**Hand-pushed phased-array wheel probe scanner**

**Who and why**
- Makers of portable ultrasonic flaw detectors sell it as an accessory to inspection firms, which map corrosion in plate and pipe and check composite panels.
- 150 a year.

**Goals**
- Steel walls to 50 mm and laminates to 30 mm, with only a film of water on the surface.
- Runs on flat plate, round pipes from 100 mm diameter and along pipes from 50 mm.
- Shows the operator where the array looks.
- Reports travel at 15 counts/mm or finer, and can be moved without counting.
- Start and index signals without letting go of the handle.
- Stays put when parked on a 5° slope.
- The tyre can be changed without taking the array's cable or its plug apart.

**Limits**
- 250 long, 180 wide, 140 mm high at any setting, without cables.
- 1.8 kg ready to scan, without cables.
- Hand load 25 N on the handle.
- IP54, 0 to 40 °C.

**Must fit**
- The buyer's array: 5 MHz, 64 elements at 0.8 mm, case 60 x 14 x 12 mm, two M3 threads in its back 40 mm apart, 5.5 mm cable.
- The detector's supply: 5 V, at most 0.28 W, by a 4.5 mm signal cable.
- The service kit's hand pump: up to 1 bar, 3 mm tube. A pump left on must do no harm.

**Cost**
- 1,500 euros to make, without array and cables; 6,000 euros of tooling in all.

**Maker**
- A precision engineering firm with its own milling, turning and assembly. Regional suppliers cover castings, sheet metal, welding, plastics, rubber, printing, springs, electronics and coating.

**Design reasoning**

**How far the sound travels, and what presses the tyre**

1. **Sound path of 27 mm.** The surface echo repeats after one more round trip through the wheel. With 24.3 mm of water at 1.48 mm/µs and 2.7 mm of rubber at 1.56, that is 2 x 18.1 = 36 µs. In laminate at 3.0 mm/µs this leaves 54 mm clear, in steel at 5.9 it leaves 107 mm. Half the path would leave 27 mm of laminate and miss the brief. The array's face therefore lies 4.5 mm below the axis of a tyre of radius 31.5. Unfilled natural rubber matches water: 0.95 x 1.56 = 1.48 MRayl.

2. **Load on the tyre.** The crowned tyre is 1.3 mm smaller in radius at the ends of the 51 mm aperture, so it must flatten by more than that, and by more again once filled, as it swells less toward its clamped ends. A hand 40 mm behind the axle puts 25 x (86 - 40) / 86 = 13 N on it, and over half of the scanner's 14 N weight adds to this. I estimate that 15 N flattens it by 1.7 mm at 0.1 bar; this needs a test, and the tyre a flatter crown if the aperture's ends don't touch.

**Standing on a plate and on a pipe**

3. **A rear roller holds the beam's angle.** With the tyre alone, the angle would follow the wrist. Two rear wheels set 80 mm apart would straddle a 50 mm pipe. A full-width roller with a shallow vee touches that pipe 4.9 mm each side of its middle and still sits level on plate.

4. **Wheelbase 86 mm.** On a 100 mm pipe the pipe's top then lies 17.5 mm below the axle. With 120 mm it would rise to the axle's own height and strike the frame.

5. **The axle is the trim.** On that pipe the pipe's centre lies 34° behind plumb, so the fixed axle turns from 10° forward to 36° back. It lies in half-round saddles. One screw holds the front of each cap, and a thumb screw draws its rear ear across a 0.5 mm gap to clamp the axle.

**A wheel that comes off past the array**

6. **Unequal bearings.** Two bearings of 15 mm bore would trap the wheel between the array and its cable. The left bearing has a 25 mm bore and passes the axle's 24.4 mm belly, so the closed wheel slides off at the knob's end. Cable, elbow, array and axle are potted into one probe. The price is that they are also replaced as one.

7. **Clamped tyre.** A steel ring inside each end squeezes the 2.5 mm lip by 0.4 mm against the flange and hooks its bead.

8. **Filling.** Water enters through a nipple in the knob and a ball check valve. With 1 bar at the pump and 0.2 bar in the tyre, the 0.8 mm outlet, 7 mm long, passes at most 0.503 mm² x 0.8 x 12.6 m/s = 5.1 ml/s. The relief cartridge in the left flange passes 6 ml/s at 0.2 bar; an outlet of 1 mm would let in 0.785 x 0.8 x 12.6 = 7.9 ml/s and overrun it, though it would fill the wheel faster. I estimate a tyre radius of 33.6 mm at 0.2 bar, inside a hood of 34: a narrow margin.

**Counting, aiming and parking**

9. **The encoder runs on the tyre.** The roller's contact diameter falls from 30 mm on plate to 26.4 on a 50 mm pipe, an error of 12%. A 20.4 mm wheel with 1,200 counts gives 1,200 / (π x 20.4) = 18.7 counts/mm. The spring gives 5.3 N at 6.8 mm from the pivot and the wheel's lever is 16.1 mm, so it presses with 2.2 N. Pushing a bar lifts the wheel by 2 mm.

10. **A line laser** marks the track. Its clamp tilts 5° down and 22° up between stops in the head, and one screw is both pivot and lock. A button sits in each cheek of the head. A pointer under the knob marks the beam's place along the track; its thread also clamps the knob onto the axle's flat, which keeps it in line with the beam.

11. **Parking brake.** A lever's heel sinks 0.6 mm into the roller's rubber and passes dead centre; a ball plunger holds the lever at both ends of its throw.

**Frame and grip without big tools**

12. **Milled frame.** Castings for hood, sides, head and tower would need five sets of tooling for 150 scanners a year. Aluminium blocks need none. The head is a separate piece, because a cutter couldn't reach round it on the hood.

13. **Printed grip.** Two nylon shells make an arch from the head to the roller's cover. An injection mould for each would take most of the tooling budget. With 25 N at the middle of a 110 mm span the moment is 0.7 N m, about 1 MPa in a hollow section 26 mm wide with 2.5 mm walls. The grip also houses the junction board, inside a squeezed sponge cord.

14. **Cables to the rear.** Straight out, the probe cable's 26 mm boot alone would stand over 30 mm off the side frame, and catch. A potted elbow turns it back, and a clip on the grip's left shell holds it. The signal cable leaves through a gland at the tail.

**Making**

- Hood, sides, head, tower: 6061, milled, painted. Pockets open toward the cutter.
- Axle caps (7075), laser clamp, encoder arm, brake lever, lift bar, elbow: milled, anodised.
- Flanges, roller core, encoder wheel, knob disc, tail nut: 6061, turned, anodised.
- Axle and tyre rings: 316, turned, since they stay in water. Knob, pointer, nipple, screws, pins, roller shaft and tail bush: 303, turned.
- Tyre: moulded with stock on its running face, then skimmed, so that no flash crosses the sound path. Treads: moulded NBR.
- Grip shells: PA12 powder printing with 0.3 mm of play at the joints, painted.
- Scrapers: milled acetal. Tab washer: laser-cut 304.
- Board and springs: from suppliers.
- Bought: array, laser, encoder, buttons, bearings, seals, relief valve, plunger, boot, screws and pins.

**Assembly and service**

1. Screw the array into the axle; pot the cable and the elbow; test the probe. Fit the left bearing and its snap ring.
2. Close the tyre between its flanges, slide the axle through, and fit keeper screws, circlip, knob, pointer and valve.
3. Screw head and encoder tower to the hood. Thread the leads, then fit laser and buttons.
4. Close the grip over the head's tongue and screw down its foot.
5. Add the sides, then the roller from below.
6. Lay the wheel into the saddles, close the caps and clip the cable.
7. Fill with the knob up until water leaves the bleed screw; take the pump off, shut the screw and add 10 ml.

For a new tyre, open the clip and the caps, lift the wheel out, drain it, take off nipple, pointer, knob, circlip and keeper screws, and slide it off the axle.

**Check against the brief**

- Depth in steel and laminate: met by time of flight, 107 mm against 50 and 54 against 30; the echo's strength through 30 mm of laminate is to be measured on a sample. Coupling through a film of water: to be tested, above all with the hand far back on the grip, where it presses the tyre less. Missed over the roller, where only the weight's 7 N or so is left. A stop on the grip must keep the hand's middle within 58 mm of the axle: 25 x (86 - 58) / 86 + 7 = 15 N. For a hand 72 mm broad it would stand about 80 mm behind the head, where a hand of 92 mm no longer fits, so a plain rib won't do and the grip's shape has to be worked out with it.
- Flat plate: met. Pipes from 100 mm: met, 34° needed and 36° available. Along pipes from 50 mm: met, but the tyre then couples only a narrow strip.
- Beam position shown: met on plate and round pipes, missed along a 50 mm pipe. The laser marks the track, but on plate its line falls 57 mm or more ahead of the axle. The pointer on the knob turns with the array and marks the place along the travel, seen from the right. Its tip lies 25 mm from the axle's middle and, with the tyre swollen by 1 mm and flattened by 1.7, 31.5 + 1 - 1.7 - 25 = 5.8 mm over the surface. The frame beside the roller reaches down to 4.8 mm; a pointer lower than that might catch on weld seams. Seen 20° askew, it is 5.8 x tan 20° = 2.1 mm out. Along a 50 mm pipe it hangs 66 - 25 = 41 mm beside the pipe, and the same 20° puts it 15 mm out. For that use it needs a longer tip, bent in toward the pipe's flank, which is still to be designed.
- Counts: met, 18.7/mm. The encoder runs 15 mm off the middle, where the tyre's radius is 0.4 mm smaller, so each scanner is calibrated over a known length.
- Moving without counting: met. The lifted wheel stands about 1 mm off the filled tyre.
- Signals with the hand on the handle: to be tested, as the two buttons lie on opposite cheeks.
- Parking on 5°: to be tested. The slope pulls with 14 x sin 5° = 1.2 N; the heel's grip is unmeasured.
- Tyre change: met, as the axle's 24.4 mm belly passes the left end's 25 mm bores and the cable stays whole.
- Size: met. 222 mm long with the laser fully up, 160 wide, about 120 high. The tail's gland and its guard take 18 mm of the length.
- Mass: met. 1.3 kg dry and about 0.15 kg of water; 0.1 kg more in the finished pieces would still pass.
- 25 N: met, with about 1 MPa in the grip, where printed PA12 breaks at over 40.
- IP54: to be tested.
- 0 to 40 °C: to be tested; the wheel must be drained before frost.
- Array, cables and 3 mm tube: met. The pocket is 14.2 mm wide with screws 40 apart, boot and gland suit 5.5 and 4.5 mm, and the nipple is 3.
- Supply: not shown. 5 V x 56 mA = 0.28 W is the limit itself, and laser and encoder leave the board 6 mA of it. The current has to be measured, and the laser's series resistor raised if it is over.
- Pump left on: to be tested, for the 0.4 mm margin.
- Cost: not costed; pieces and moulds have to be priced against the 1,500 and 6,000 euros before release. The milled frame and printed grip serve it, as only the rubber parts need moulds.

**To do next**

The model that follows still has the grip without a stop, and its release waits for these three and for all that is open above:

1. Leave a pump on, and measure the tyre's radius under the hood.
2. Reshape the grip and, with a hand against its stop, measure the load on the tyre and how far it flattens.
3. Try the pointer on plate, on pipe and over a weld seam.

design.py (build123d, millimetres) builds the pieces and their assembly, and ends with product, the parts list, where each made piece names the folder of its shop programs. Its other words: bodies: what moves as one, the first standing still; joins: how the copies of a body hold; joints: a tree, each at 0 in the pose drawn; holds_by: the pair that keeps a setting, or hand, or load; stops: copies that meet at the end of a range; couples: gears, screws, belts and cables; followers: pushed along until they touch; rolls: how it runs on the floor; springs: their two ends; cables: drawn only; order: each copy with the way it comes from, and how far; show: about six seconds of the product at work; along: threaded on before the wire is fixed; carries: the load of its use; yearly: how many are made in a year; spec: the ratings, loads, sizes and flows of such a product. Part 1 of 3:

FILE: design.py
"""Hand-pushed phased-array wheel probe: a water-filled tyre rolls round an array that is fixed in its axle."""

from math import asin, cos, degrees, radians, sin, sqrt, tan

from build123d import *


X, Y, Z = Vector(1, 0, 0), Vector(0, 1, 0), Vector(0, 0, 1)


def polar(r, angle, about=(0, 0)):
    """A point of a side view; the angle rises from the way of travel toward the top."""
    return Vector(about) + Vector(r * cos(radians(angle)), r * sin(radians(angle)))


def at(point, y=0):
    """A point of a side view, in space."""
    return Vector(Vector(point).X, y, Vector(point).Y)


# Side views are measured from the axle. Stations along it are measured from the middle, and hold on both sides.

# Tyre and flanges. Filled to 0.1 bar, the tyre swells 1, and 15 N flatten it over the array's whole length.
TYRE_R, TYRE_END_R, TYRE_END = 31.5, 28.4, 40
TYRE_WALL, LIP_R, LIP_T, LIP_SQUEEZE = 2.7, 22.6, 2.5, 0.4
BEAD_H, BEAD_R, TYRE_GRIP, TYRE_RIB = 0.8, (23.6, 24.4), 0.2, (1.2, 2.5)  # the lip's bead, and the rib behind each ring: height, length
FLANGE_R, FLANGE_FACE, FLANGE_HUB_R = 28, 48, 13.5
RING_RIM = TYRE_END - LIP_T + LIP_SQUEEZE
FLANGE_BOSS, RECESS_R = RING_RIM - BEAD_H, 14.5
BEARING_AT, BEARING, ABUTMENT_D = 45, (15, 24, 5), 21.5  # stainless 6802-2RS
SEAL_AT, SEAL, SEAL_JACKET = 41, (18, 24, 3), 0.2
# The left bearing and seal are wide enough to pass the array, so that the closed wheel, and then the bearing, slide off at the knob's end.
BIG_BEARING_AT, BIG_BEARING, BIG_ABUTMENT_D = 46, (25, 32, 4), 30  # stainless 6705-2RS
BIG_SEAL_AT, BIG_SEAL, BIG_TRACK_AT = 40, (25, 32, 4), 38.2  # the track runs on 2.2 inside the lip
LEFT_FACE = BIG_BEARING_AT + BIG_BEARING[2]
SNAP_RING, SNAP_GROOVE_W = (24.2, 27.2, 1.2), 1.3  # SW 25, inboard of the inner ring
KEEPER_R, KEEPER_L, KEEPER_ANGLES = 18.7, 6, (85, 265)  # the screws whose heads lap the outer ring, and one the relief valve too
HUB_END, SHIM = BEARING_AT + BEARING[2], (15.1, 18, 0.5)  # the shim keeps the circlip's lugs off the outer ring
CLIP_AT, CLIP_D, CLIP_W = HUB_END + SHIM[2], 14.3, 1.1  # DIN 471
RING_BORE_R, RING_R, RING_T, RING_SCREW_R = 17.2, 25.3, 4, 19.9
RING_ANGLES, GUIDE_PIN, GUIDE_PIN_DEPTH = (10, 100, 190, 280), (3, 12), 5.5
BLEED_R, BLEED_ANGLE, DIMPLE_R, DIMPLE_ANGLE = 17.2, -35, 23.5, 91
VENT_D, VENT_AT, VENT_SLOT = 7, 42, 0.8  # the pocket under the bleed screw, and the slot along its thread
RELIEF_D, RELIEF_L, RELIEF_PORT = 5.5, 8, 3  # the relief valve in the left flange
GASKET_SEAT_D, GASKET_SEAT_DEPTH = 4.9, 0.65  # O-ring 3 x 0.8 under an M3 head

# Axle, array and fill valve
BELLY_D, BELLY_END, SHOULDER_D, COLLAR_END = 24.4, 38, 27, 52.8
SADDLE_D, JOURNAL_END, STUB_D, STUB_END, STUB_FLAT = 13, 63.5, 10, 69.4, 4.3
CABLE_BORE, WIRE_ROOM, RESIN_PLUG = 6.5, 7.5, 8
ARRAY_L, ARRAY_W, ARRAY_H, ARRAY_FACE, ARRAY_PROUD = 60, 14, 12, -4.5, 0.5  # 27 of sound path
ARRAY_SCREWS, ARRAY_SCREW_SEAT, ARRAY_THREAD = (-20, 20), 11.4, 5
VALVE_END, VALVE_D, BALL_D, BALL_LIFT = 38.4, 4.2, 3, 1.5
OUTLET_AT, OUTLET_D = 39.8, 0.8  # it throttles a supply of 1 bar to 5.1 ml/s, with 0.2 bar in the tyre
VALVE_PIN_D, VALVE_PIN_HEAD, SPRING_FOOT = 2.2, 4, VALVE_END + 0.8
KNOB_D, KNOB_FACE, DISC_D = 23, 71, 20.5
POINTER_D, POINTER_AF, POINTER_ROOT, POINTER_TIP = 5, 4, 13, 25  # root and tip from the axle's middle; the tip stays higher than the frame beside the roller
KNURL_TEETH, KNURL_DEPTH = 72, 0.3  # DIN 82 RAA 1
NIPPLE_D, NIPPLE_TIP, NIPPLE_COLLAR, NIPPLE_AF = 3, 79.5, 72.8, 6
NIPPLE_BORE, NIPPLE_SEAT, NIPPLE_SEAL = 1.8, 61, (7, 1.4)
# The nipple's thread passes the O-ring 5 x 1 as it lies free in its seat, and a cone with a rounded edge (ISO 3601-2) spreads the ring onto the land.
LAND_D, LEAD_IN_L, LEAD_IN_ANGLE, LEAD_IN_ROUND, NIPPLE_RELIEF_W = 5.4, 1.1, 20, 1, 1.3
LAND_HOLE, LEAD_IN_ROOM = 5.5, 1.5  # the hole in the knob's disc, and in the axle ahead of its thread
BALL_AT = NIPPLE_SEAT - sqrt((BALL_D / 2) ** 2 - (NIPPLE_BORE / 2) ** 2)
TRIM = (-10, 36)  # 34 degrees aim at the middle of a 100 mm pipe
TRIM_PIN_D, TRIM_PIN_R, TRIM_PIN_ANGLE, TRIM_SLOT_DEPTH, TRIM_FLARE = 2.5, 9, 125, 3, 35

# Elbow and boot at the axle's left end. Over the trim's range the boot points from 22 degrees below the rear to 24 above it.
ELBOW_R, ELBOW_L, ELBOW_FACE, ELBOW_WALL, ELBOW_EDGE, ELBOW_DROOP = 10, 22, 80.5, 2.5, 0.8, 12
ELBOW_STUB_D, ELBOW_FLOOR, ELBOW_FLAT, ELBOW_ROOM_W, ELBOW_OUTLET = 11, 68.5, 4.8, 14, 74
PROBE_CORE, CORE_BEND = 3, 10  # the 64 lines without their jacket, and their bend in the resin
BOOT_D, BOOT_TIP_D, BOOT_L, BOOT_NECK_D, BOOT_FLANGE = 11.5, 7, 26, 8.5, (11, 2)

# Cable gland at the tail. Its nut seats on a shoulder when its ring is squeezed by a seventh.
TAIL_NUT = (21, 12, 1.2)  # diameter, length, nose
GLAND_THREAD, GLAND_WALL, GLAND_ROOM, GLAND_RING = 12, 1.5, 3, (10.6, 3.5)  # M12 x 1

# Rear roller
ROLLER_R, ROLLER_END, WHEELBASE = 15, 48.5, 86
ROLLER = Vector(-WHEELBASE, ROLLER_R - TYRE_R)
VEE_D, VEE_IN, VEE_OUT = 26, 4, 14  # the vee centres it along pipes from 50 mm
CORE_D, RIB_D, TREAD_END, TREAD_STRETCH = 22, 24, 47, 0.4  # each tread lies between two ribs
ROLLER_BEARING, ROLLER_SHIM, SHAFT_D, SHAFT_END = (6, 13, 5), (6.1, 8, 0.8), 8, 53  # stainless 686-2RS

# Hood and deck
SEAM, WAIST = 42, 21
HOOD_R, WAIST_R, BORE_R = 42.5, 38, 34
LIP_ANGLE, LIP_H = 46, 3.5
COVER_R, CROWN_R, COVER_EDGE, ROLLER_BAY_R = 19, 23, -15, 16
DECK_X, DECK_Z, DECK_SLOPE, DECK_BLEND, DECK_UNDER = -58, (13, 11.5), (14, 25), 12, -2.5  # in the middle, at the seams
OPENING = [(-44, 22), (-31, 32), (-22, 32), (-9, 20)]
LUG_R, LUG_W, LUG_END, LUG_SCREW_AT, LUG_ANGLES = 30.2, 8.5, 33.5, 37.8, (60, 174)

# Side frames
SIDE_FACE, SIDE_BEVEL, HUB_FACE, HUB_R = 59, (3.5, 4), 63, (17.5, 20)
ARM_ROOT, ARM_TAPER = -43, 11
BOSS_FACE, BOSS_R, BOSS_UNDER_R, BOSS_CONE = 57, 12, 10.2, 49
WINDOW_R, WINDOW_ANGLES = (20.3, 32.3), (66, 161)
SPLIT_ANGLE, SPLIT_R, SKIRT = 35, 33.3, [(-39.6, -0.5), (-38, -6.5)]
ARCH = (-60, -7.5)
WHEEL_BAY_R, WHEEL_BAY, WINDOW_BAY, ROLLER_BAY = 39, 53, 55.5, 49.5
SCRAPER_HOLES, SCRAPER_T = [(26, 26), (24.8, 22.2)], 8

# Axle caps
CAP_T, CAP_R, CAP_EAR, CAP_FRONT, CAP_GAP, CAP_SCREW_R, CAP_SCREW_SEAT = 6, 10.5, 3.5, 16, 0.5, 10.8, 7
CAP_KNEE = polar(16, SPLIT_ANGLE + 180)
SKIRT_WAY = (Vector(SKIRT[1]) - CAP_KNEE).normalized()
SKIRT_UP = Vector(SKIRT_WAY.Y, -SKIRT_WAY.X)
THUMB_AT, THUMB_D, THUMB_H, THUMB_L = CAP_KNEE + SKIRT_WAY * 10, 10, 4.5, 9

# Brake lever
LEVER, LEVER_T, LEVER_THROW, LEVER_EDGE = Vector(-49.5, 2.5), 6.9, 16, 0.8
LEVER_HUB_R, HEEL_R, HEEL_BITE, DEAD_CENTRE = 5.5, 1.5, 0.6, 13  # the heel goes 3 degrees past it; released, it clears the moulded tread
# A ball plunger in the hood drops into a 90 degree seat of the lever at each end of the throw. It holds 0.5 N m: 19 N at the tread, 15 N at the paddle.
DETENT_R, DETENT_ANGLE, DETENT_DEPTH = 16.4, 183, 0.7
PLUNGER_D, PLUNGER_L, PLUNGER_PROUD, PLUNGER_BALL, PLUNGER_STROKE = 5, 13, 0.4, 3.5, 1
PADDLE = [(-50.5, 7.9), (-63, 9.6), (-73, 13), (-86, 13), (-86, 9.2), (-76, 9.8), (-68.5, 5)]
LEVER_BAY = [(-76.5, -12), (-43, -12), (-43, 9.3), (-53.5, 10), (-57.5, 22), (-76.5, 22)]
STOP_PIN_R, STOP_PIN_ANGLE, STOP_PIN_L, STOP_PIN_DEPTH = 10, 178, 14, 8
PIN_D, PIN_HEAD_D, PIN_FACE, PIN_SEAT, PIN_TIP = 4, 6.2, 57.5, 55, 33

# Head and laser. The head is screwed onto the hood, where a cutter couldn't reach round it
HEAD_W, HEAD_FLARE, BROW, BROW_R = 36, 3, Vector(-48, 13.6), 75.6
HEAD_REAR_ANGLE, NAPE, THROAT, CROWN = 95, (-7.3, 50.6), (-12.6, 58.8), 69
COLLAR_W, COLLAR_STEP, COLLAR_EDGE = 30, 1.4, 1.5
COLLAR = [polar(BROW_R + COLLAR_STEP, CROWN + 0.5, BROW), (-27, 84.8), (-18.3, 59.3)]
TONGUE_W, TONGUE, TONGUE_BORE, TONGUE_BORE_Z = 11, [(-22, 80), (-33, 79), (-33, 62.5), (-18, 62.5)], 8, 68
HEAD_SCREWS = [(angle, y) for angle in (64, 89) for y in (-13, 13)]
BUTTON, BEZEL_D, BUTTON_D, BUTTON_TRAVEL = Vector(-7, 65.6), 18, 11.5, 1.5
BUTTON_BORE, BUTTON_L, BUTTON_RING, BUTTON_RING_AT = 12, 10, (9.5, 1.5), 1.8
CATCH_D, CATCH_AT, CATCH_W, BARB = 13, 4, 3, 0.4  # the groove in the head that a button's barbs catch in
PLUG, PLUG_OUT, PLUG_GRIP = (4, 2.8, 5), 2, 0.04  # JST SH, two poles, held by its sides
PIVOT, LASER_TILT, LASER_RANGE = Vector(6.5, 48.6), 23, (-5, 22)  # at the lower stop the barrel is 3.8 off the filled tyre
FORK_W, FORK_ROOF, FORK_ANGLE = 16, 13, LASER_TILT + sum(LASER_RANGE) / 2
CLAMP_T, CLAMP_W, CLAMP_TAIL, CLAMP_REACH, CLAMP_R, CLAMP_NOSE, CLAMP_SLIT = 11.3, 14.4, 5, 23, 10, 14, 1
PINCH_AT, PINCH_SEAT, LEAD_AT = 10.3, 4.5, 11.5
HALF_SWING = radians(LASER_RANGE[1] - LASER_RANGE[0]) / 2
FORK_FLOOR = CLAMP_TAIL * cos(HALF_SWING) + CLAMP_T / 2 * sin(HALF_SWING)  # the clamp's tail stops on it both ways
DUCT_W, DUCT_DEPTH, LEAD_HOLE, CLAMP_HOLE = 8, 3.3, 6.5, 4.5  # the holes pass JST SH plugs of four and of two poles
LASER_LEAD, ENCODER_LEAD, BUTTON_LEAD = 2.4, 1.2, 0.9
GROMMET_L, GROMMET_TIGHT, TONGUE_GROMMET = 5, 0.6, (4, 5.5)  # the tongue's: in the head, and out of it
WAVE_T, TAB_T, TAB_R, TAB_BORE = 0.5, 0.5, 5, 5.3  # a wave washer when flat, and the tab washer
LASER_D, LASER_L, LASER_TOP, LASER_RING = 16, 68, 25.6, 7
LOCK_D, LOCK_AF, LOCK_FACE, LOCK_H, LOCK_SHANK, LOCK_TIP = 10, 8.6, 21.5, 3, 8, 16.5

# Encoder: 1,200 counts on a wheel of 20.4 give 18.7 counts a millimetre
TOWER_W, TOWER_EDGE, TOWER = 36, 1, [(-63, 11.5), (-56, 29), (-52, 30.5), (-46, 11.5)]
PAD_Z, TUNNEL_W, TUNNEL_Z, TOWER_SCREW = TOWER[0][1], 25, 21.5, (-57.5, 15.25)
ARM_PIVOT, ARM_W, ARM_PLATE, ARM_LIFT, ARM_TAIL = Vector(-51, 16), 24.8, 2.5, 7, 9.5
ARM_UNDER, ARM_TOE, ARM_NOSE_R = PAD_Z + ARM_TAIL * sin(radians(ARM_LIFT)), PAD_Z + 0.4, 34.5
ENCODER, ENCODER_D, ENCODER_L, TRACK_Y, TRACK_D, TRACK_CORD = polar(41.2, 145), 14, 18, 15, 20.4, 2
ENCODER_NOSE, ENCODER_NUT, ENCODER_PEG, ENCODER_PEG_R = (8, 5), (11, 2), (1.5, 2), 5.7  # M8 x 0.75; across flats; the peg that clocks the case
SPRING_X, SPRING_FLOOR, SPRING_D, SPRING_POCKET = -57.8, 4, 4, 4.3
BAR_L, BAR, BAR_ROUND = 24, [(-48.7, 24.3), (-43, 24.3), (-43, 30), (-48.7, 30)], 2
BAR_SCREWS, BAR_SCREW_X, BAR_SCREW_SEAT = (-5, 5), -45.7, 17.3

# Handle: outer and inner edge of the loop, each in the middle plane and on the cheek
GRIP_OUTER = [[(-22, 85), (-42, 82.8), (-61, 76.8), (-82, 67), (-103, 53.5), (-122.5, 36.8), (-139.5, 16), (-147, -1), (-141, -14), (-125, -18.5), (-95, -18)],
              [(-22, 81.5), (-42, 79), (-60, 73), (-80, 63.5), (-99, 51.2), (-117.5, 34.6), (-132.5, 15.5), (-138, 3), (-132.5, -6.5), (-122, -12.5), (-95, -14)]]
GRIP_INNER = [[(-14, 59), (-35, 59.4), (-53, 56), (-73, 48.3), (-90, 37.5), (-102.5, 26), (-107.5, 18), (-105, 12), (-96, 9), (-80, 7)],
              [(-14, 70), (-34, 69.8), (-55, 65), (-78, 55), (-97, 42), (-114, 26), (-121, 16), (-113, 9.5), (-97, 7.5), (-80, 7)]]
GRIP_ROWS = [(0, 0), (4, 0.03), (8, 0.2), (11, 0.55), (13, 1)]  # y, and how far from middle to cheek
ROOM_ROWS, GRIP_WALL = [(0, 0), (4.5, 0.08), (8, 0.4), (10.5, 1)], 2.5
BULKHEAD, PRINT_PLAY = 4.5, 0.3  # the wall between tongue and room
# A rib of the left shell squeezes a sponge cord by a third in a groove of the right one, all round the room.
CORD_D, CORD_INSET, CORD_BEND, GROOVE_W, GROOVE_DEPTH, RIB_H, RIM_WALL = 1.5, 2.1, 2, 1.8, 2, 1, 0.8
CORD_FRONT, CORD_KNEE = (61.5, 81.9), (-120, -11.2)  # its heights at the bulkhead, and its corner in the foot
GRIP_CENTRE, GRIP_SCREW_R, GRIP_SCREW_ANGLES = Vector(-18, -61), 135.8, (94, 111, 129, 148)
GRIP_SCREWS = [polar(GRIP_SCREW_R, angle, GRIP_CENTRE) for angle in GRIP_SCREW_ANGLES]
GRIP_SEAT, GRIP_JOINT, FOOT_ANGLE, FOOT_Y = 7.5, 3, 140, 6
# The foot spreads into an apron over the roller's cover: its back at the cheek and at the rim
APRON = [[(-78, 9.4), (-87, 8.8), (-97, 8.3), (-107, 5.5), (-113, -4)], [(-78, 9.1), (-81, 8.4), (-84, 7.8), (-87, 7.3), (-90, 5.2)]]
APRON_ROWS, FOOT_TOE = [(12, 0), (16, 0.45), (20, 0.78), (24, 1)], APRON[0][0][0]  # y, and how far from cheek to rim
TAIL_X, TAIL_Z, BUSH_COLLAR, BUSH_HEX = -146, -2.5, (17, 5), 15
TAIL_WALL, BUSH_D, BUSH_BORE, BUSH_FLANGE, BUSH_AF = 4, 12, 6.5, (17, 3), 13
BUSH_RING, BUSH_GROOVE, SLEEVE = (9, 2), (9.4, 2.6), (5.5, 6.7, 22)  # the O-ring on the bush's neck, its groove, and the cable's sleeve
HORN_W, HORN_H, PROBE_CABLE, SIGNAL_CABLE = 12, 6.5, 5.5, 4.5
CLEAT_AT, CLEAT_Y, CLEAT_ANGLE = Vector(-138.5, 3.3), 16, -12  # the probe cable's clip, on a pad of the left shell
CLEAT_W, CLEAT_T, CLEAT_REACH, CLEAT_BORE = 8, 1, 7.5, 5  # shut, it squeezes the jacket by 0.5

# Junction board
BOARD_T, BOARD_R, BOARD_OVER, BOARD_HOLE = 1.6, (126.8, 139.6), 1.9, 2.5
BOARD_PITCH = (GRIP_SCREWS[1] - GRIP_SCREWS[2]).length
BOARD_CENTRE = Vector(0, -sqrt(GRIP_SCREW_R ** 2 - BOARD_PITCH ** 2 / 4))
BOARD_PLUGS = {"J1": (-12.9, -4.6), "J2": (-3.9, -4), "J3": (3.1, -4), "J4": (9.1, -4.2), "J5": (15.1, -4.7)}  # cable, encoder, index, start, laser

# ISO metric: pitch, tap drill, clearance hole
THREADS = {1.6: (0.35, 1.25, 1.8), 2: (0.4, 1.6, 2.2), 3: (0.5, 2.5, 3.4), 5: (0.8, 4.2, 5.5)}
SUNK_D, M2_BORE = 6.72, 4.3  # for the heads of ISO 10642 M3 and ISO 4762 M2
FIT, SEAT_TIGHT = 0.03, 0.01  # a reamer over or under size; a bearing's seat under its ring
SEAT_LOOSE, BIG_SEAT_OVER = 0.02, 0.03  # a shaft under the inner ring that slides onto it; the left flange's seat, which is H7 once anodised


# ---------------------------------------------------------------- sketches and features

def across(y):
    return Plane.XZ.offset(-y)


def outline(points, round_by=0):
    with BuildSketch() as sketch:
        with BuildLine():
            Polyline(*points, close=True)
        make_face()
        if round_by:
            fillet(sketch.vertices(), round_by)
    return sketch.sketch


def disc(r, centre=(0, 0)):
    with BuildSketch() as sketch:
        with Locations(centre):
            Circle(r)
    return sketch.sketch


def flatted(d, across_flats):
    with BuildSketch() as sketch:
        Circle(d / 2)
        Rectangle(d, across_flats, mode=Mode.INTERSECT)
    return sketch.sketch


def sector(radii, angles, round_by, centre=(0, 0)):
    with BuildSketch() as sketch:
        with BuildLine():
            ends = [[polar(r, angle, centre) for angle in angles] for r in radii]
            for r, (start, end) in zip(radii, ends):
                RadiusArc(start, end, -r)
            for start, end in zip(*ends):
                Line(start, end)
        make_face()
        fillet(sketch.vertices(), round_by)
    return sketch.sketch


def stop_slot(r, angles, pin, centre=(0, 0)):
    """A curved slot whose ends a pin meets at those angles."""
    width = pin + 0.4
    play = degrees((width - pin) / 2 / r)
    with BuildSketch() as sketch:
        with BuildLine(mode=Mode.PRIVATE) as middle:
            CenterArc(centre, r, angles[0] + play, angles[1] - angles[0] - 2 * play)
        SlotArc(middle.edge(), width)
    return sketch.sketch


def prism(sketch, y0, y1, mode=Mode.ADD):
    extrude(across(y0) * sketch, y1 - y0, dir=Y, mode=mode)


def spin(profile, mode=Mode.ADD):
    """Revolves (r, z) points about Z."""
    revolve(Plane.XZ * outline(profile), Axis.Z, mode=mode)


def rod(start, along, d, length, mode=Mode.ADD):
    extrude(Plane(start, z_dir=along) * disc(d / 2), length, dir=along, mode=mode)


def hole(start, along, d, depth, **more):
    """A drilled hole; more: tap, tap_depth, pitch, countersink, ream."""
    return {"at": Vector(start), "along": Vector(along).normalized(), "d": d, "depth": depth, **more}


def tapped(start, along, size, reach):
    """A tapped hole for a screw that goes in by reach."""
    pitch, core, _ = THREADS[size]
    return hole(start, along, core, round(reach + 3.2 * pitch, 1), tap=size, tap_depth=round(reach + 1.6 * pitch, 1))


def reamed(start, along, size, depth):
    return hole(start, along, round(size - 0.2, 1), depth, ream=size, countersink=round(size + 0.6, 1))


def sunk(start, along, depth):
    return hole(start, along, THREADS[3][2], depth, countersink=SUNK_D)


def drill(holes):
    cutters = []
    for h in holes:
        r, depth = h.get("ream", h["d"]) / 2, h["depth"]
        if "tap" in h:
            wall = [(r, h["tap_depth"]), (h["tap"] / 2, h["tap_depth"]), (h["tap"] / 2, -0.5)]
        elif "countersink" in h:
            wall = [(r, h["countersink"] / 2 - r), (h["countersink"] / 2 + 0.5, -0.5)]
        else:
            wall = [(r, -0.5)]
        shape = Solid.revolve((Plane.XZ * outline([(0, -0.5), (0, depth + 0.6 * r), (r, depth), *wall])).face(), 360, Axis.Z)
        cutters.append(Plane(h["at"], z_dir=h["along"]) * shape)
    add(cutters, mode=Mode.SUBTRACT)


def shaft_end(r, z, way, edge=0.3):
    """A chamfered corner: along the round face toward z, then onto the end face. way: +1 at an upper end."""
    return [(r, z - way * edge), (r - edge, z)]


# ---------------------------------------------------------------- frame

def back_line(t=1, grow=0):
    """Draws the back from the lip to the rear edge, in the middle (t = 0) or at the seams (1), and gives its ends."""
    mix = lambda a, b: a + (b - a) * t
    hood, cover, blend = mix(WAIST_R, HOOD_R) + grow, mix(CROWN_R, COVER_R) + grow, DECK_BLEND - grow
    along = polar(1, mix(*DECK_SLOPE))
    up = Vector(-along.Y, along.X)
    start = Vector(DECK_X, mix(*DECK_Z)) + up * DECK_BLEND

    def blend_centre(about, radius, way):
        off = start - about
        return start + along * (way * sqrt((radius + blend) ** 2 - off.dot(up) ** 2) - off.dot(along))

    front, rear = blend_centre(Vector(), hood, -1), blend_centre(ROLLER, cover, 1)
    lip, edge = polar(hood, LIP_ANGLE), polar(cover, 180 - degrees(asin((COVER_EDGE - ROLLER.Y) / cover)), ROLLER)
    hood_end, cover_start = front.normalized() * hood, ROLLER + (rear - ROLLER).normalized() * cover
    RadiusArc(lip, hood_end, -hood)
    RadiusArc(hood_end, front - up * blend, blend)
    Line(front - up * blend, rear - up * blend)
    RadiusArc(rear - up * blend, cover_start, blend)
    RadiusArc(cover_start, edge, -cover)
    return lip, edge


def hood_section(t):
    with BuildSketch() as sketch:
        with BuildLine():
            lip, edge = back_line(t)
            under_lip = lip - Vector(0, LIP_H)
            Polyline(edge, (ROLLER.X, COVER_EDGE), (ROLLER.X, DECK_UNDER), (0, DECK_UNDER), under_lip - polar(12, 30), under_lip, lip)
        make_face()
    return sketch.sketch


def radial(r, angle, y, about=(0, 0)):
    """A place on a bore, and the way out from its middle."""
    return at(polar(r, angle, about), y), at(polar(1, angle))


STOP_PIN, PLUNGER = polar(STOP_PIN_R, STOP_PIN_ANGLE, LEVER), polar(DETENT_R, DETENT_ANGLE, LEVER)
HOOD_HOLES = [
    *[tapped(*radial(BORE_R, angle, side * LUG_SCREW_AT), 3, 8 - BORE_R + LUG_R) for angle in LUG_ANGLES for side in (-1, 1)],
    *[sunk(*radial(BORE_R, angle, y), WAIST_R - BORE_R + 1) for angle, y in HEAD_SCREWS],
    *[sunk(*radial(ROLLER_BAY_R, FOOT_ANGLE, side * FOOT_Y, ROLLER), CROWN_R - ROLLER_BAY_R + 1) for side in (-1, 1)],
    *[sunk((TOWER_SCREW[0], side * TOWER_SCREW[1], DECK_UNDER), Z, PAD_Z - DECK_UNDER + 1) for side in (-1, 1)],
    *[hole(at(LEVER, side * SEAM), -side * Y, PIN_D + 0.1, SEAM - PIN_TIP + 2, countersink=PIN_D + 0.7) for side in (-1, 1)],
    reamed(at(STOP_PIN, -SEAM), Y, PIN_D - FIT, STOP_PIN_DEPTH + 2),
    reamed(at(PLUNGER, -SEAM), Y, PLUNGER_D - FIT, PLUNGER_L - PLUNGER_PROUD - 0.2),  # the plunger bottoms on the hole's cone
]


def make_hood(holes=True):
    with BuildPart() as hood:
        prism(hood_section(0), -WAIST, WAIST)
        for side in (-1, 1):
            loft([across(side * (WAIST + (SEAM - WAIST) * s)) * hood_section(s * s * (2 - s)) for s in (0, 0.25, 0.5, 0.75, 1)])
        for r, centre in ((BORE_R, (0, 0)), (ROLLER_BAY_R, ROLLER)):
            prism(disc(r, centre), -SEAM - 1, SEAM + 1, Mode.SUBTRACT)
        prism(outline([(-BORE_R, 0), (0, 0), (0, -BORE_R), (-BORE_R, -BORE_R)]), -SEAM - 1, SEAM + 1, Mode.SUBTRACT)
        # The encoder reaches the tyre through an opening, and its tower stands in a shallow seat behind it
        extrude(outline([*OPENING, *[(x, -y) for x, y in reversed(OPENING)]], 6.5), HOOD_R + 1, both=True, mode=Mode.SUBTRACT)
        rear, half = TOWER[0][0] - 3, TOWER_W / 2 + 0.1
        extrude(Plane.XY.offset(PAD_Z) * outline([(rear, -half), (-36, -half), (-36, half), (rear, half)], 2.5), 20, dir=Z, mode=Mode.SUBTRACT)
        rod((SPRING_X, 0, SPRING_FLOOR), Z, SPRING_POCKET, PAD_Z, Mode.SUBTRACT)
        if holes:
            drill(HOOD_HOLES)
    return hood.part


def side_outline():
    with BuildSketch() as sketch:
        with BuildLine():
            lip, edge = back_line()
            heel, toe = polar(BOSS_UNDER_R, 226, ROLLER), polar(BOSS_UNDER_R, 312, ROLLER)
            Line(edge, heel)
            RadiusArc(heel, toe, -BOSS_UNDER_R)
            ThreePointArc(toe, ARCH, SKIRT[0])
            Polyline(*SKIRT, CAP_KNEE, polar(SPLIT_R, SPLIT_ANGLE), lip - Vector(0, LIP_H), lip)
        make_face()
        Circle(SADDLE_D / 2, mode=Mode.SUBTRACT)
    return sketch.sketch


def bevel_section(grow):
    with BuildSketch() as sketch:
        with BuildLine():
            lip, edge = back_line(1, grow)
            Polyline(edge, (edge.X, -40), (50 + grow, -40), (50 + grow, lip.Y - 20), lip)
        make_face()
    return sketch.sketch


def bevelled_face():
    """All that lies behind the side's flat face and its bevel."""
    width, depth = SIDE_BEVEL
    with BuildPart() as solid:
        loft([across(y) * bevel_section(grow) for y, grow in ((-SIDE_FACE, -width), (3 * depth - SIDE_FACE, 2 * width), (-20, 2 * width))], ruled=True)
    return solid.part


def lug(angle, outer):
    """A lug reaches under the hood and takes a screw from inside."""
    with BuildSketch() as sketch:
        Circle(outer)
        Circle(LUG_R, mode=Mode.SUBTRACT)
        with Locations(polar(BORE_R, angle)):
            Rectangle(20, LUG_W, rotation=angle, mode=Mode.INTERSECT)
    return sketch.sketch


def wheel_bay():
    with BuildSketch() as sketch:
        Circle(WHEEL_BAY_R)
        Polygon((LEVER.X, -30), (0, -30), (0, DECK_UNDER), (LEVER.X, DECK_UNDER), align=None)
        for angle in LUG_ANGLES:
            add(lug(angle, WHEEL_BAY_R + 2), mode=Mode.SUBTRACT)
        heel = polar(LUG_R, LUG_ANGLES[1] + degrees(asin(LUG_W / 2 / LUG_R)))
        add(outline([(LEVER.X, DECK_UNDER), (-BORE_R, DECK_UNDER), heel, (LEVER.X, 4)]), mode=Mode.SUBTRACT)
        fillet([v for v in sketch.vertices() if v.Y > 0 and abs(Vector(v).length - WHEEL_BAY_R) < 0.01], 1.6)
    return sketch.sketch


def side_holes(side):
    """side: -1 on the right, 1 on the left."""
    middle = side * (WHEEL_BAY + CAP_T / 2)
    return [
        *[sunk(*radial(LUG_R, angle, side * LUG_SCREW_AT), BORE_R - LUG_R + 1) for angle in LUG_ANGLES],
        tapped(at(polar(CAP_SCREW_R, SPLIT_ANGLE), middle), at(polar(1, SPLIT_ANGLE + 90)), 3, 12 - CAP_SCREW_SEAT),
        tapped(at(THUMB_AT, middle), at(SKIRT_UP), 3, THUMB_L - CAP_EAR - CAP_GAP),
        *[tapped(at(point, side * SIDE_FACE), -side * Y, 1.6, SIDE_FACE - WHEEL_BAY + 0.5) for point in SCRAPER_HOLES],
        sunk(at(ROLLER, side * BOSS_FACE), -side * Y, BOSS_FACE - SHAFT_END + 1),
        reamed(at(LEVER, side * PIN_SEAT), -side * Y, PIN_D, PIN_SEAT - SEAM + 2),
    ]


def side_frame(side, holes):
    """Drawn as the right one; the left one is its mirror image, without the lever's bay and the trim's stop."""
    flare, face = tan(radians(BOSS_CONE)), bevelled_face()
    with BuildPart() as frame:
        add(face)
        add(face.rotate(Axis((ARM_ROOT, -SIDE_FACE, 0), Z), -ARM_TAPER), mode=Mode.INTERSECT)
        loft([across(depth - BOSS_FACE) * disc(BOSS_R + depth * flare, ROLLER) for depth in (0, 16)])
        loft([across(-HUB_FACE) * disc(HUB_R[0]), across(HUB_FACE - 2 * SIDE_FACE) * disc(2 * HUB_R[1] - HUB_R[0])])
        prism(side_outline(), -HUB_FACE - 1, -SEAM, Mode.INTERSECT)
        prism(wheel_bay(), -WHEEL_BAY, -SEAM, Mode.SUBTRACT)
        for angle in LUG_ANGLES:
            prism(lug(angle, BORE_R), -SEAM, -LUG_END)
        prism(sector((WINDOW_R[0] - 2, WHEEL_BAY_R - 2), (WINDOW_ANGLES[0] + 5, WINDOW_ANGLES[1] + 3), 3), -WINDOW_BAY, -SEAM, Mode.SUBTRACT)
        prism(sector(WINDOW_R, WINDOW_ANGLES, 2.5), -HUB_FACE, -WHEEL_BAY, Mode.SUBTRACT)
        # The roller goes in from below, its shaft along a slot
        prism(disc(ROLLER_BAY_R, ROLLER), -ROLLER_BAY, -SEAM, Mode.SUBTRACT)
        prism(outline([(-110, -30), (-30, -30), (-30, DECK_UNDER), (ROLLER.X, DECK_UNDER), (ROLLER.X, COVER_EDGE), (-110, COVER_EDGE)]), -ROLLER_BAY, -SEAM, Mode.SUBTRACT)
        with BuildSketch(across(-SHAFT_END)):
            with Locations(ROLLER - Vector(0, BOSS_R / 2)):
                SlotCenterToCenter(BOSS_R, ROLLER_BEARING[0] + 0.05, rotation=90)
        extrude(amount=SEAM - SHAFT_END, mode=Mode.SUBTRACT)
        prism(disc(PIN_HEAD_D / 2 + 0.1, LEVER), -SIDE_FACE, -PIN_SEAT, Mode.SUBTRACT)
        if side < 0:
            # The lever's bay, and the slot for the trim's stop pin, which opens into the saddle so that the pin finds it at any setting
            prism(outline(LEVER_BAY, 3), -ROLLER_BAY, -SEAM, Mode.SUBTRACT)
            first, last = TRIM_PIN_ANGLE - TRIM[1], TRIM_PIN_ANGLE - TRIM[0]
            edge = degrees(TRIM_PIN_D / 2 / TRIM_PIN_R)
            mouth = [polar(TRIM_PIN_R / 2, first - TRIM_FLARE - edge), polar(TRIM_PIN_R - 0.5, first - edge), polar(TRIM_PIN_R, TRIM_PIN_ANGLE),
                     polar(TRIM_PIN_R - 0.5, last + edge), polar(TRIM_PIN_R / 2, last + TRIM_FLARE + edge)]
            for shape in (stop_slot(TRIM_PIN_R, (first, last), TRIM_PIN_D), outline(mouth)):
                prism(shape, -HUB_FACE, TRIM_SLOT_DEPTH - HUB_FACE, Mode.SUBTRACT)
        else:
            mirror(about=Plane.XZ, mode=Mode.REPLACE)
        if holes:
            drill(side_holes(side))
    return frame.part


def make_right_side(holes=True):
    return side_frame(-1, holes)


def make_left_side(holes=True):
    return side_frame(1, holes)


CAP_DOWN = polar(1, SPLIT_ANGLE - 90)
CAP_SCREW_AT = polar(CAP_SCREW_R, SPLIT_ANGLE) + CAP_DOWN * CAP_SCREW_SEAT
THUMB_SEAT = THUMB_AT - SKIRT_UP * (CAP_GAP + CAP_EAR)
CAP_HOLES = [hole(at(CAP_SCREW_AT), -at(CAP_DOWN), THREADS[3][2], CAP_SCREW_SEAT + 1), hole(at(THUMB_SEAT), at(SKIRT_UP), THREADS[3][2], CAP_EAR + 1)]


def make_axle_cap(holes=True):
    """Its front is screwed down hard; the thumb screw draws its ear across a gap and so clamps the axle."""
    front, ear = polar(CAP_FRONT, SPLIT_ANGLE), THUMB_AT + SKIRT_WAY * THUMB_D / 2
    knee = CAP_KNEE + (CAP_DOWN - SKIRT_UP) * CAP_GAP / (1 - CAP_DOWN.dot(SKIRT_UP))
    with BuildPart() as cap:
        with BuildSketch(Plane.XZ):
            with BuildLine():
                chin = polar(sqrt(CAP_R ** 2 - CAP_SCREW_SEAT ** 2) - 0.5, SPLIT_ANGLE) + CAP_DOWN * CAP_SCREW_SEAT
                root = THUMB_SEAT - SKIRT_WAY * 11
                Polyline(chin, front + CAP_DOWN * CAP_SCREW_SEAT, front, (0, 0), CAP_DOWN * CAP_GAP, knee, ear - SKIRT_UP * CAP_GAP, ear - SKIRT_UP * (CAP_GAP + CAP_EAR), root)
                ThreePointArc(root, polar(CAP_R + 1, -70), chin)
            make_face()
            Circle(SADDLE_D / 2, mode=Mode.SUBTRACT)
        extrude(amount=CAP_T / 2, both=True)
        if holes:
            drill(CAP_HOLES)
    return cap.part


def relief(r, groove, z):
    """A thread's relief groove (radius, width) that ends at z."""
    return [(r, z - groove[1]), (groove[0], z - groove[1]), (groove[0], z)]


THUMB_RELIEF, M5_RELIEF, GLAND_RELIEF = (1.1, 1.5), (1.9, 2), (5.3, 1.5)
THUMB = [(0, -THUMB_L), *shaft_end(1.5, -THUMB_L, -1, 0.4)[::-1], *relief(1.5, THUMB_RELIEF, 0), (THUMB_D / 2 - 0.3, 0), (THUMB_D / 2, 0.3),
         *shaft_end(THUMB_D / 2, THUMB_H, 1, 0.8), (0, THUMB_H)]


def make_thumb_screw():
    with BuildPart() as screw:
        spin(THUMB)
    return screw.part


SCRAPER_DRILLS = [hole(at(point, -SCRAPER_T / 2), Y, THREADS[1.6][2], SCRAPER_T + 1) for point in SCRAPER_HOLES]


def make_scraper(holes=True):
    """Stands just off the flange's rim, and keeps grit from being carried under the hood."""
    with BuildPart() as scraper:
        prism(outline([polar(FLANGE_R + 0.6, 47), polar(FLANGE_R + 0.6, 38), (27.2, 20), (28.2, 26), polar(WHEEL_BAY_R - 0.4, 46), polar(WHEEL_BAY_R - 0.4, 50)]), -SCRAPER_T / 2, SCRAPER_T / 2)
        if holes:
            drill(SCRAPER_DRILLS)
    return scraper.part


TO_ROLLER = ROLLER - LEVER
HEEL = LEVER + TO_ROLLER.normalized().rotate(Axis.Z, DEAD_CENTRE) * (TO_ROLLER.length - ROLLER_R - HEEL_R + HEEL_BITE)
LEVER_HOLES = [reamed(at(LEVER, -LEVER_T / 2), Y, PIN_D, LEVER_T + 2)]
DETENTS = [at(polar(DETENT_R, DETENT_ANGLE + turn, LEVER), LEVER_T / 2) for turn in (0, LEVER_THROW)]
DETENT_CONE = DETENT_DEPTH + PLUNGER_BALL / 2 * (sqrt(2) - 1)


def make_brake_lever(holes=True):
    """Flipped up, its heel sinks into the roller's rubber and passes dead centre, and the detent keeps it there whichever way the tread drags. A thumb on the paddle frees it."""
    shin, sole, belly = polar(HEEL_R, 175, HEEL), polar(HEEL_R, -42, HEEL), polar(LEVER_HUB_R, -78, LEVER)
    with BuildPart() as lever:
        with BuildSketch(Plane.XZ) as sketch:
            with BuildLine():
                Polyline(polar(LEVER_HUB_R, 85, LEVER), *PADDLE[1:], shin)
                heel = RadiusArc(shin, sole, -HEEL_R)
                TangentArc(sole, belly, tangent=heel % 1)
                ThreePointArc(belly, polar(LEVER_HUB_R, 0, LEVER), polar(LEVER_HUB_R, 85, LEVER))
            make_face()
            for corner, r in zip(PADDLE[1:], (15, 15, 1.7, 1.7, 6, 4)):
                fillet(sketch.vertices().sort_by_distance(corner)[0], r)
        extrude(amount=LEVER_T / 2, both=True)
        chamfer(lever.faces().filter_by(Plane.XZ).edges(), LEVER_EDGE)
        prism(stop_slot(STOP_PIN_R, (STOP_PIN_ANGLE, STOP_PIN_ANGLE + LEVER_THROW), PIN_D, LEVER), -LEVER_T, LEVER_T, Mode.SUBTRACT)
        if holes:
            drill(LEVER_HOLES)
            with Locations(*[Plane(point, z_dir=-Y) for point in DETENTS]):
                Cone(DETENT_CONE, 0, DETENT_CONE, align=(Align.CENTER, Align.CENTER, Align.MIN), mode=Mode.SUBTRACT)
    return lever.part


PLUNGER_TIP = ROLLER_BAY - LEVER_T + DETENT_DEPTH - SEAM - PLUNGER_PROUD


def make_plunger():
    """Drawn from its mouth, without the spring inside."""
    r, bore = PLUNGER_D / 2, PLUNGER_BALL / 2 + 0.05
    with BuildPart() as plunger:
        spin([(0, -PLUNGER_L), (r - 0.4, -PLUNGER_L), (r, 1 - PLUNGER_L), *shaft_end(r, 0, 1), (bore, 0), (bore, -PLUNGER_BALL - 0.5), (0, -PLUNGER_BALL - 0.5)])
    return plunger.part


PIN_RUN_R, PIN_PRESS_R, PIN_LAND = PIN_D / 2 - 0.02, PIN_D / 2 + 0.02, ROLLER_BAY + 0.5
PIVOT_PIN = [(0, PIN_TIP), (PIN_RUN_R - 0.3, PIN_TIP), (PIN_RUN_R, PIN_TIP + 0.8), (PIN_RUN_R, PIN_LAND - 0.3), (PIN_PRESS_R, PIN_LAND), (PIN_PRESS_R, PIN_SEAT),
             (PIN_HEAD_D / 2, PIN_SEAT), *shaft_end(PIN_HEAD_D / 2, PIN_FACE, 1), (0, PIN_FACE)]


def make_pivot_pin():
    """Knurled and pressed into the side frame. It slides into the hood, so that the side comes off with its lever."""
    with BuildPart() as pin:
        spin(PIVOT_PIN)
    return pin.part


# ---------------------------------------------------------------- head and laser

FORK_OUT, FORK_UP = polar(1, FORK_ANGLE), polar(1, FORK_ANGLE + 90)


def in_fork(out, up, y=0):
    return at(PIVOT + FORK_OUT * out + FORK_UP * up, y)


DUCT_MIDDLE, DUCT_FLOOR, ROOF_HOLE, WIRE_PORT = -FORK_FLOOR - DUCT_DEPTH / 2, -FORK_FLOOR - DUCT_DEPTH, -6, 1
HEAD_HOLES = [
    hole(at(PIVOT, -HEAD_W / 2), Y, LOCK_SHANK + 0.1, (HEAD_W - FORK_W) / 2 + 1),
    tapped(at(PIVOT, HEAD_W / 2), -Y, 5, (HEAD_W - FORK_W) / 2 + 0.5),
    hole(at(GRIP_SCREWS[0], -TONGUE_W / 2), Y, THREADS[2][2], TONGUE_W + 1),
    hole((TONGUE[1][0], 0, TONGUE_BORE_Z), X, TONGUE_BORE, BUTTON.X - TONGUE[1][0] - 2, countersink=TONGUE_BORE + 0.6),
    hole(in_fork(ROOF_HOLE, FORK_ROOF - 2), at(FORK_UP), LEAD_HOLE, 8.5),
    hole(in_fork(DUCT_FLOOR, WIRE_PORT), -at(FORK_OUT), LEAD_HOLE, 5),
    *[tapped(*radial(WAIST_R, angle, y), 3, 10 - WAIST_R + BORE_R) for angle, y in HEAD_SCREWS],
    *[reamed(at(BUTTON, side * HEAD_W / 2), -side * Y, BUTTON_BORE, HEAD_W / 2 + 1) for side in (-1, 1)],
]


def tongue(grow=0):
    """What the handle's shells close on, with the collar that it grows from."""
    with BuildSketch() as sketch:
        add([outline(TONGUE), outline([*COLLAR, THROAT, BUTTON])])
        fillet([v for v in sketch.vertices() if Edge.make_line(COLLAR[1], COLLAR[2]).distance_to(v) < 1e-6 and COLLAR[2][1] + 1 < v.Y < COLLAR[1][1] - 1], 1.6)
        if grow:
            offset(amount=grow)
    return sketch.sketch


def collar():
    """The band between head and handle. It stands a step over the brow, and its top edges are bevelled."""
    with BuildPart() as band:
        prism(outline([*COLLAR, THROAT, BUTTON]), -COLLAR_W / 2, COLLAR_W / 2)
        chamfer(band.faces().filter_by(Plane.XZ).edges().sort_by(Axis.Z)[-2:], COLLAR_EDGE)
    return band.part


def make_head(holes=True):
    half, crown = HEAD_W / 2, polar(BROW_R, CROWN, BROW)
    nose, foot = polar(WAIST_R, LIP_ANGLE), polar(WAIST_R, HEAD_REAR_ANGLE)
    with BuildPart() as head:
        with BuildSketch(Plane.XZ):
            with BuildLine():
                RadiusArc(nose, crown, -BROW_R)
                Line(crown, THROAT)
                ThreePointArc(THROAT, NAPE, foot)
                RadiusArc(foot, nose, WAIST_R)
            make_face()
        extrude(amount=half + HEAD_FLARE, both=True)
        for side in (-1, 1):
            # Each cheek flares into the hood, has a bevelled brow, and draws in toward the collar.
            land, blend = WAIST_R + 0.4, HEAD_FLARE - 0.4
            with BuildSketch():
                with BuildLine():
                    Polyline((land + blend, side * half), (100, side * half), (100, side * 30), (land, side * 30), (land, side * (half + blend)))
                    RadiusArc((land, side * (half + blend)), (land + blend, side * half), -side * blend)
                make_face()
            revolve(axis=Axis.Y, mode=Mode.SUBTRACT)
            revolve(outline([(BROW.X + BROW_R + dx, side * (half + dy)) for dx, dy in ((1, -2), (1, 5), (-6, 5))]).moved(Pos(0, 0, BROW.Y)), Axis(at(BROW), Y), mode=Mode.SUBTRACT)
            top = BUTTON.Y + BEZEL_D / 2 + 0.4
            extrude(Plane.YZ * outline([(side * half, top), (side * (half - 2.4), top + 12), (side * 25, top + 12), (side * 25, top)]), 40, both=True, mode=Mode.SUBTRACT)
        add(collar())
        prism(tongue(), -TONGUE_W / 2, TONGUE_W / 2)
        # The fork for the laser's clamp, and behind it the duct that takes the leads up to the buttons' bore
        for floor, width in ((-FORK_FLOOR, FORK_W), (DUCT_FLOOR, DUCT_W)):
            plane = Plane(in_fork(floor, 0), x_dir=Y, z_dir=at(FORK_OUT))
            extrude(plane * outline([(-width / 2, -35), (width / 2, -35), (width / 2, FORK_ROOF), (-width / 2, FORK_ROOF)], 3.2), 30, dir=at(FORK_OUT), mode=Mode.SUBTRACT)
        if holes:
            drill(HEAD_HOLES)
            for side in (-1, 1):
                rod(at(BUTTON, side * (half - CATCH_AT)), -side * Y, CATCH_D, CATCH_W, Mode.SUBTRACT)
    return head.part


PINCH = Vector(CLAMP_REACH + PINCH_AT, 0, 0)
CLAMP_HOLES = [
    reamed((0, -CLAMP_W / 2, 0), Y, 5 + FIT, CLAMP_W + 2),
    hole((LEAD_AT, 0, CLAMP_T / 2), -Z, CLAMP_HOLE, CLAMP_T + 1, countersink=CLAMP_HOLE + 0.6),
    tapped(PINCH - Y * PINCH_SEAT, Y, 2, 2 * PINCH_SEAT + 3),
    hole(PINCH - Y * PINCH_SEAT, Y, THREADS[2][2], PINCH_SEAT - CLAMP_SLIT / 2 + 0.2),
]

def make_laser_clamp(holes=True):
    half = [(-CLAMP_TAIL, CLAMP_W / 2), (CLAMP_REACH - 10, CLAMP_W / 2), (CLAMP_REACH - 3, CLAMP_R), (CLAMP_REACH + 5, CLAMP_R), (CLAMP_REACH + CLAMP_NOSE, 4.5)]
    with BuildPart() as clamp:
        with BuildSketch() as sketch:
            Polygon(*[(x, -y) for x, y in half], *reversed(half), align=None)
            for (x, _), r in zip(half[1:], (8, 10, 9, 2)):
                fillet([v for v in sketch.vertices() if abs(v.X - x) < 1e-6], r)
            with Locations((CLAMP_REACH, 0)):
                Circle(LASER_D / 2, mode=Mode.SUBTRACT)
        extrude(amount=CLAMP_T / 2, both=True)
        if holes:
            with Locations(PINCH):
                Box(CLAMP_NOSE, CLAMP_SLIT, CLAMP_T, mode=Mode.SUBTRACT)
            rod(PINCH - Y * PINCH_SEAT, -Y, M2_BORE, CLAMP_R, Mode.SUBTRACT)
            drill(CLAMP_HOLES)
    return clamp.part


# The leads' places in the grommets, and their diameters: laser, encoder twice, and the buttons' four.
ROOF_LEADS = [(Vector(0, -1.3), LASER_LEAD), *[(Vector(side, 1.5), ENCODER_LEAD) for side in (-1, 1)]]
TONGUE_LEADS = [(Vector(), LASER_LEAD), *[(polar(2.5, angle), ENCODER_LEAD) for angle in (300, 240)], *[(polar(2.5, angle), BUTTON_LEAD) for angle in (180, 120, 0, 60)]]


def make_grommet(bore, length, leads):
    # It is slit, so that the leads are laid in with their plugs on, and closes on them in its bore. The slits are not drawn
    with BuildPart() as grommet:
        rod((0, 0, 0), Z, bore + GROMMET_TIGHT, length)
        for point, d in leads:
            rod(point, Z, d, length, Mode.SUBTRACT)
    return grommet.part


TAB_TAIL = FORK_FLOOR - 0.2


def make_tab_washer():
    """Its square tail meets the fork's floor, so that a knock on the laser can't turn the lock screw."""
    with BuildPart() as washer:
        with BuildSketch():
            Circle(TAB_R)
            Rectangle(TAB_TAIL, 2 * TAB_R, align=(Align.MAX, Align.CENTER))
            Circle(TAB_BORE / 2, mode=Mode.SUBTRACT)
        extrude(amount=TAB_T)
    return washer.part


LOCK_SHOULDER, LOCK_PLAIN = CLAMP_W / 2 + TAB_T, M5_RELIEF[1] - FORK_W / 2
LOCK_SCREW = [(0, -LOCK_TIP), *shaft_end(2.5, -LOCK_TIP, -1, 0.6)[::-1], *relief(2.5, M5_RELIEF, LOCK_PLAIN), (2.5, LOCK_PLAIN), (2.5, LOCK_SHOULDER),
              (LOCK_SHANK / 2 - 0.3, LOCK_SHOULDER), (LOCK_SHANK / 2, LOCK_SHOULDER + 0.3), (LOCK_SHANK / 2, LOCK_FACE - LOCK_H), (LOCK_D / 2, LOCK_FACE - LOCK_H),
              *shaft_end(LOCK_D / 2, LOCK_FACE, 1, 0.4), (0, LOCK_FACE)]


def make_lock_screw():
    """The laser's pivot: its shoulder squeezes the clamp and its washers against the left cheek. Finger-tight, it holds 0.3 N m; a knock slips the laser to its stop."""
    with BuildPart() as screw:
        spin(LOCK_SCREW)
        Box(LOCK_AF, 2 * LOCK_D, 4 * LOCK_FACE, mode=Mode.INTERSECT)
    return screw.part


def make_laser():
    r, end = LASER_D / 2, LASER_TOP - LASER_L + LASER_RING + 1
    grooves = [point for z in (-32, -29, -26, -23, -12.5) for point in ((r, z), (r - 0.6, z), (r - 0.6, z + (1.2 if z < -20 else 0.5)), (r, z + (1.2 if z < -20 else 0.5)))]
    with BuildPart() as laser:
        spin([(0, end), (r, end), *grooves, *shaft_end(r, LASER_TOP, 1), (0, LASER_TOP)])
    return laser.part


def make_laser_ring():
    """The brass lens holder, between the barrel and the focusing cap that screws onto it."""
    with BuildPart() as ring:
        rod((0, 0, LASER_TOP - LASER_L + LASER_RING), Z, LASER_D - 0.4, 1)
    return ring.part


def make_laser_lens():
    r, tip = LASER_D / 2, LASER_TOP - LASER_L
    with BuildPart() as lens:
        spin([(0, tip + 2), (4, tip + 2), (4, tip), *shaft_end(r, tip, -1)[::-1], (r, tip + LASER_RING), (0, tip + LASER_RING)])
    return lens.part


def plug_section(grow=0):
    """A corner is cut off as its key."""
    x, y = PLUG[0] / 2 + grow, PLUG[1] / 2
    return outline([(-x, -y), (x, -y), (x, y - 0.6), (x - 0.6, y), (-x, y)])


def make_button():
    """It is plugged onto its lead outside the head, and pushed straight in. Its two barbs slope both ways, so that it can be prised out by the bezel."""
    r, arm_w, arm_t, arm_l, slit = BUTTON_BORE / 2 - 0.05, 3, 0.8, 5, 0.4
    groove = relief(r, (BUTTON_RING[0] / 2 + 0.05, BUTTON_RING[1] + 0.5), BUTTON_RING[1] / 2 + 0.25 - BUTTON_RING_AT)
    root, back = -CATCH_AT - arm_l, r - arm_t
    with BuildPart() as arms:
        spin([(back, root), (r, root), (r, -CATCH_AT - CATCH_W + 0.4), (r + BARB, -CATCH_AT - BARB - 0.4), (r + BARB, -CATCH_AT - BARB), (r, -CATCH_AT), (back, -CATCH_AT)])
        Box(BEZEL_D, arm_w, 2 * BUTTON_L, mode=Mode.INTERSECT)
    with BuildPart() as button:
        spin([(0, -BUTTON_L), *shaft_end(r, -BUTTON_L, -1, 0.5)[::-1], *groove, (r, groove[-1][1]), (r, 0), (BEZEL_D / 2, 0), (BEZEL_D / 2, 1), (BUTTON_D / 2 + 1.2, 3),
              (BUTTON_D / 2 + 0.1, 3), (BUTTON_D / 2 + 0.1, 2 - BUTTON_TRAVEL), (0, 2 - BUTTON_TRAVEL)])
        with Locations((-r, 0, root), (r, 0, root)):
            Box(2 * (arm_t + 2 * BARB), arm_w + 2 * slit, arm_l + slit, align=(Align.CENTER, Align.CENTER, Align.MIN), mode=Mode.SUBTRACT)
        add(arms.part)
        extrude(Plane.XY.offset(-BUTTON_L) * plug_section(), PLUG[2] - PLUG_OUT, dir=Z, mode=Mode.SUBTRACT)
    return button.part


def make_button_plug():
    with BuildPart() as plug:
        extrude(Plane.XY.offset(-BUTTON_L - PLUG_OUT) * plug_section(PLUG_GRIP), PLUG[2], dir=Z)
    return plug.part


def make_button_cap():
    with BuildPart() as cap:
        rod((0, 0, 2), Z, BUTTON_D, 2.8)
        fillet(cap.edges().sort_by(Axis.Z)[-1], 1.4)
    return cap.part


# ---------------------------------------------------------------- encoder

TOWER_HOLES = [
    reamed(at(ARM_PIVOT, -TOWER_W / 2), Y, PIN_D - FIT, TOWER_W + 1.5),
    *[tapped((TOWER_SCREW[0], side * TOWER_SCREW[1], PAD_Z), Z, 3, 20 - PAD_Z + DECK_UNDER) for side in (-1, 1)],
]


def make_tower(holes=True):
    with BuildPart() as tower:
        with BuildSketch(Plane.XZ) as sketch:
            add(outline(TOWER))
            fillet(sketch.vertices().sort_by(Axis.Y)[-2:], TOWER_EDGE + 0.5)
        extrude(amount=TOWER_W / 2, both=True)
        chamfer([edge for edge in tower.faces().filter_by(Plane.XZ).edges() if edge.center().Z > PAD_Z + 1], TOWER_EDGE)
        with Locations((ARM_PIVOT.X, 0, PAD_Z)):
            Box(30, TUNNEL_W, 2 * (TUNNEL_Z - PAD_Z), mode=Mode.SUBTRACT)
        if holes:
            drill(TOWER_HOLES)
    return tower.part


ARM_FAR, ARM_FRONT, BAR_UNDER = ARM_W / 2, BAR[1][0] + 0.6, BAR[0][1]
ARM_SPRING_SEAT, ENCODER_SEAT = ARM_UNDER + 1, ARM_FAR - ENCODER_NOSE[1]
ARM_HOLES = [
    reamed(at(ARM_PIVOT, -ARM_FAR), Y, PIN_D + FIT, ARM_W + 2),
    hole(at(ENCODER, ENCODER_SEAT), Y, ENCODER_NOSE[0] + 0.1, ARM_PLATE + 1),
    hole(at(ENCODER, ENCODER_SEAT) - X * ENCODER_PEG_R, Y, ENCODER_PEG[0] + 0.1, ARM_PLATE + 1),
    *[hole((BAR_SCREW_X, y, BAR_UNDER), -Z, THREADS[2][2], BAR_UNDER - BAR_SCREW_SEAT + 1) for y in BAR_SCREWS],
]


def make_encoder_arm(holes=True):
    """The spring lifts its tail and so presses the wheel onto the tyre; the bar tips it back until the tail meets the deck.

    The wheel dents the tyre by up to 2.1, and the encoder's case stays 0.8 clear or more. On a slack tyre the toe meets the deck, with the case at radius 33."""
    tail = ARM_PIVOT.X - ARM_TAIL
    back = [(-47.9, BAR_UNDER), (-47.3, 19.3), (-53, 19.3), (tail, 17.5), (tail, ARM_UNDER), (ARM_PIVOT.X, ARM_UNDER), (ARM_FRONT, ARM_TOE)]
    nose = [*[polar(ARM_NOSE_R, angle) for angle in (153, 143, 133)], (-25.5, 31.5), (-37.5, 31.5), (-41, BAR_UNDER)]
    with BuildPart() as arm:
        for points, near, far in (([*back, (ARM_FRONT, BAR_UNDER)], -ARM_FAR, ARM_FAR), ([*back, *nose], ENCODER_SEAT, ENCODER_SEAT + ARM_PLATE)):
            with BuildSketch(across(near)) as sketch:
                add(outline(points))
                fillet([v for v in sketch.vertices() if (round(v.X, 1), round(v.Y, 1)) in (back[1], nose[-1])], 3.2)
            extrude(amount=near - far)
        rod((SPRING_X, 0, ARM_SPRING_SEAT), -Z, SPRING_POCKET, 2, Mode.SUBTRACT)
        for y in BAR_SCREWS:
            rod((BAR_SCREW_X, y, BAR_SCREW_SEAT), -Z, M2_BORE, 6, Mode.SUBTRACT)
        if holes:
            drill(ARM_HOLES)
    return arm.part


BAR_HOLES = [tapped((BAR_SCREW_X, y, BAR_UNDER), Z, 2, 10 - BAR_UNDER + BAR_SCREW_SEAT) for y in BAR_SCREWS]


def make_lift_bar(holes=True):
    with BuildPart() as bar:
        with BuildSketch(Plane.XZ) as sketch:
            add(outline(BAR))
            fillet(sketch.vertices().sort_by_distance(BAR[2])[0], BAR_ROUND)
        extrude(amount=BAR_L / 2, both=True)
        plan = [(x, side * BAR_L / 2) for x, side in ((BAR[0][0], -1), (BAR[1][0], -1), (BAR[1][0], 1), (BAR[0][0], 1))]
        extrude(outline(plan, BAR_ROUND), BAR[2][1] + 1, dir=Z, mode=Mode.INTERSECT)
        if holes:
            drill(BAR_HOLES)
    return bar.part


def make_encoder():
    """Its nose goes straight through a plain hole and takes a nut. The peg enters the arm only with the leads pointing up."""
    r, tip = ENCODER_NOSE[0] / 2, ENCODER_NOSE[1]
    with BuildPart() as encoder:
        spin([(0, -ENCODER_L), *shaft_end(ENCODER_D / 2, -ENCODER_L, -1, 0.6)[::-1], (ENCODER_D / 2, 0), (r, 0), *shaft_end(r, tip, 1, 0.4), (1.55, tip), (1.55, -3), (0, -3)])
        rod((-ENCODER_PEG_R, 0, 0), Z, *ENCODER_PEG)
    return encoder.part


def make_encoder_nut():
    with BuildPart() as nut:
        with BuildSketch():
            RegularPolygon(ENCODER_NUT[0] / 2, 6, major_radius=False)
            Circle(ENCODER_NOSE[0] / 2, mode=Mode.SUBTRACT)
        extrude(amount=ENCODER_NUT[1])
    return nut.part


ENCODER_SCREW_Z = 4.3


def make_encoder_shaft():
    """Drawn about the middle of the wheel's tread."""
    with BuildPart() as shaft:
        rod((0, 0, ENCODER_SEAT - TRACK_Y - 2.9), Z, 3, 17)
        with Locations((2, 0, ENCODER_SCREW_Z + 1)):
            Box(2, 3, 6, mode=Mode.SUBTRACT)
    return shaft.part


TRACK_ROOT, TRACK_RIM = TRACK_D / 2 - TRACK_CORD, TRACK_D / 2 - 0.7
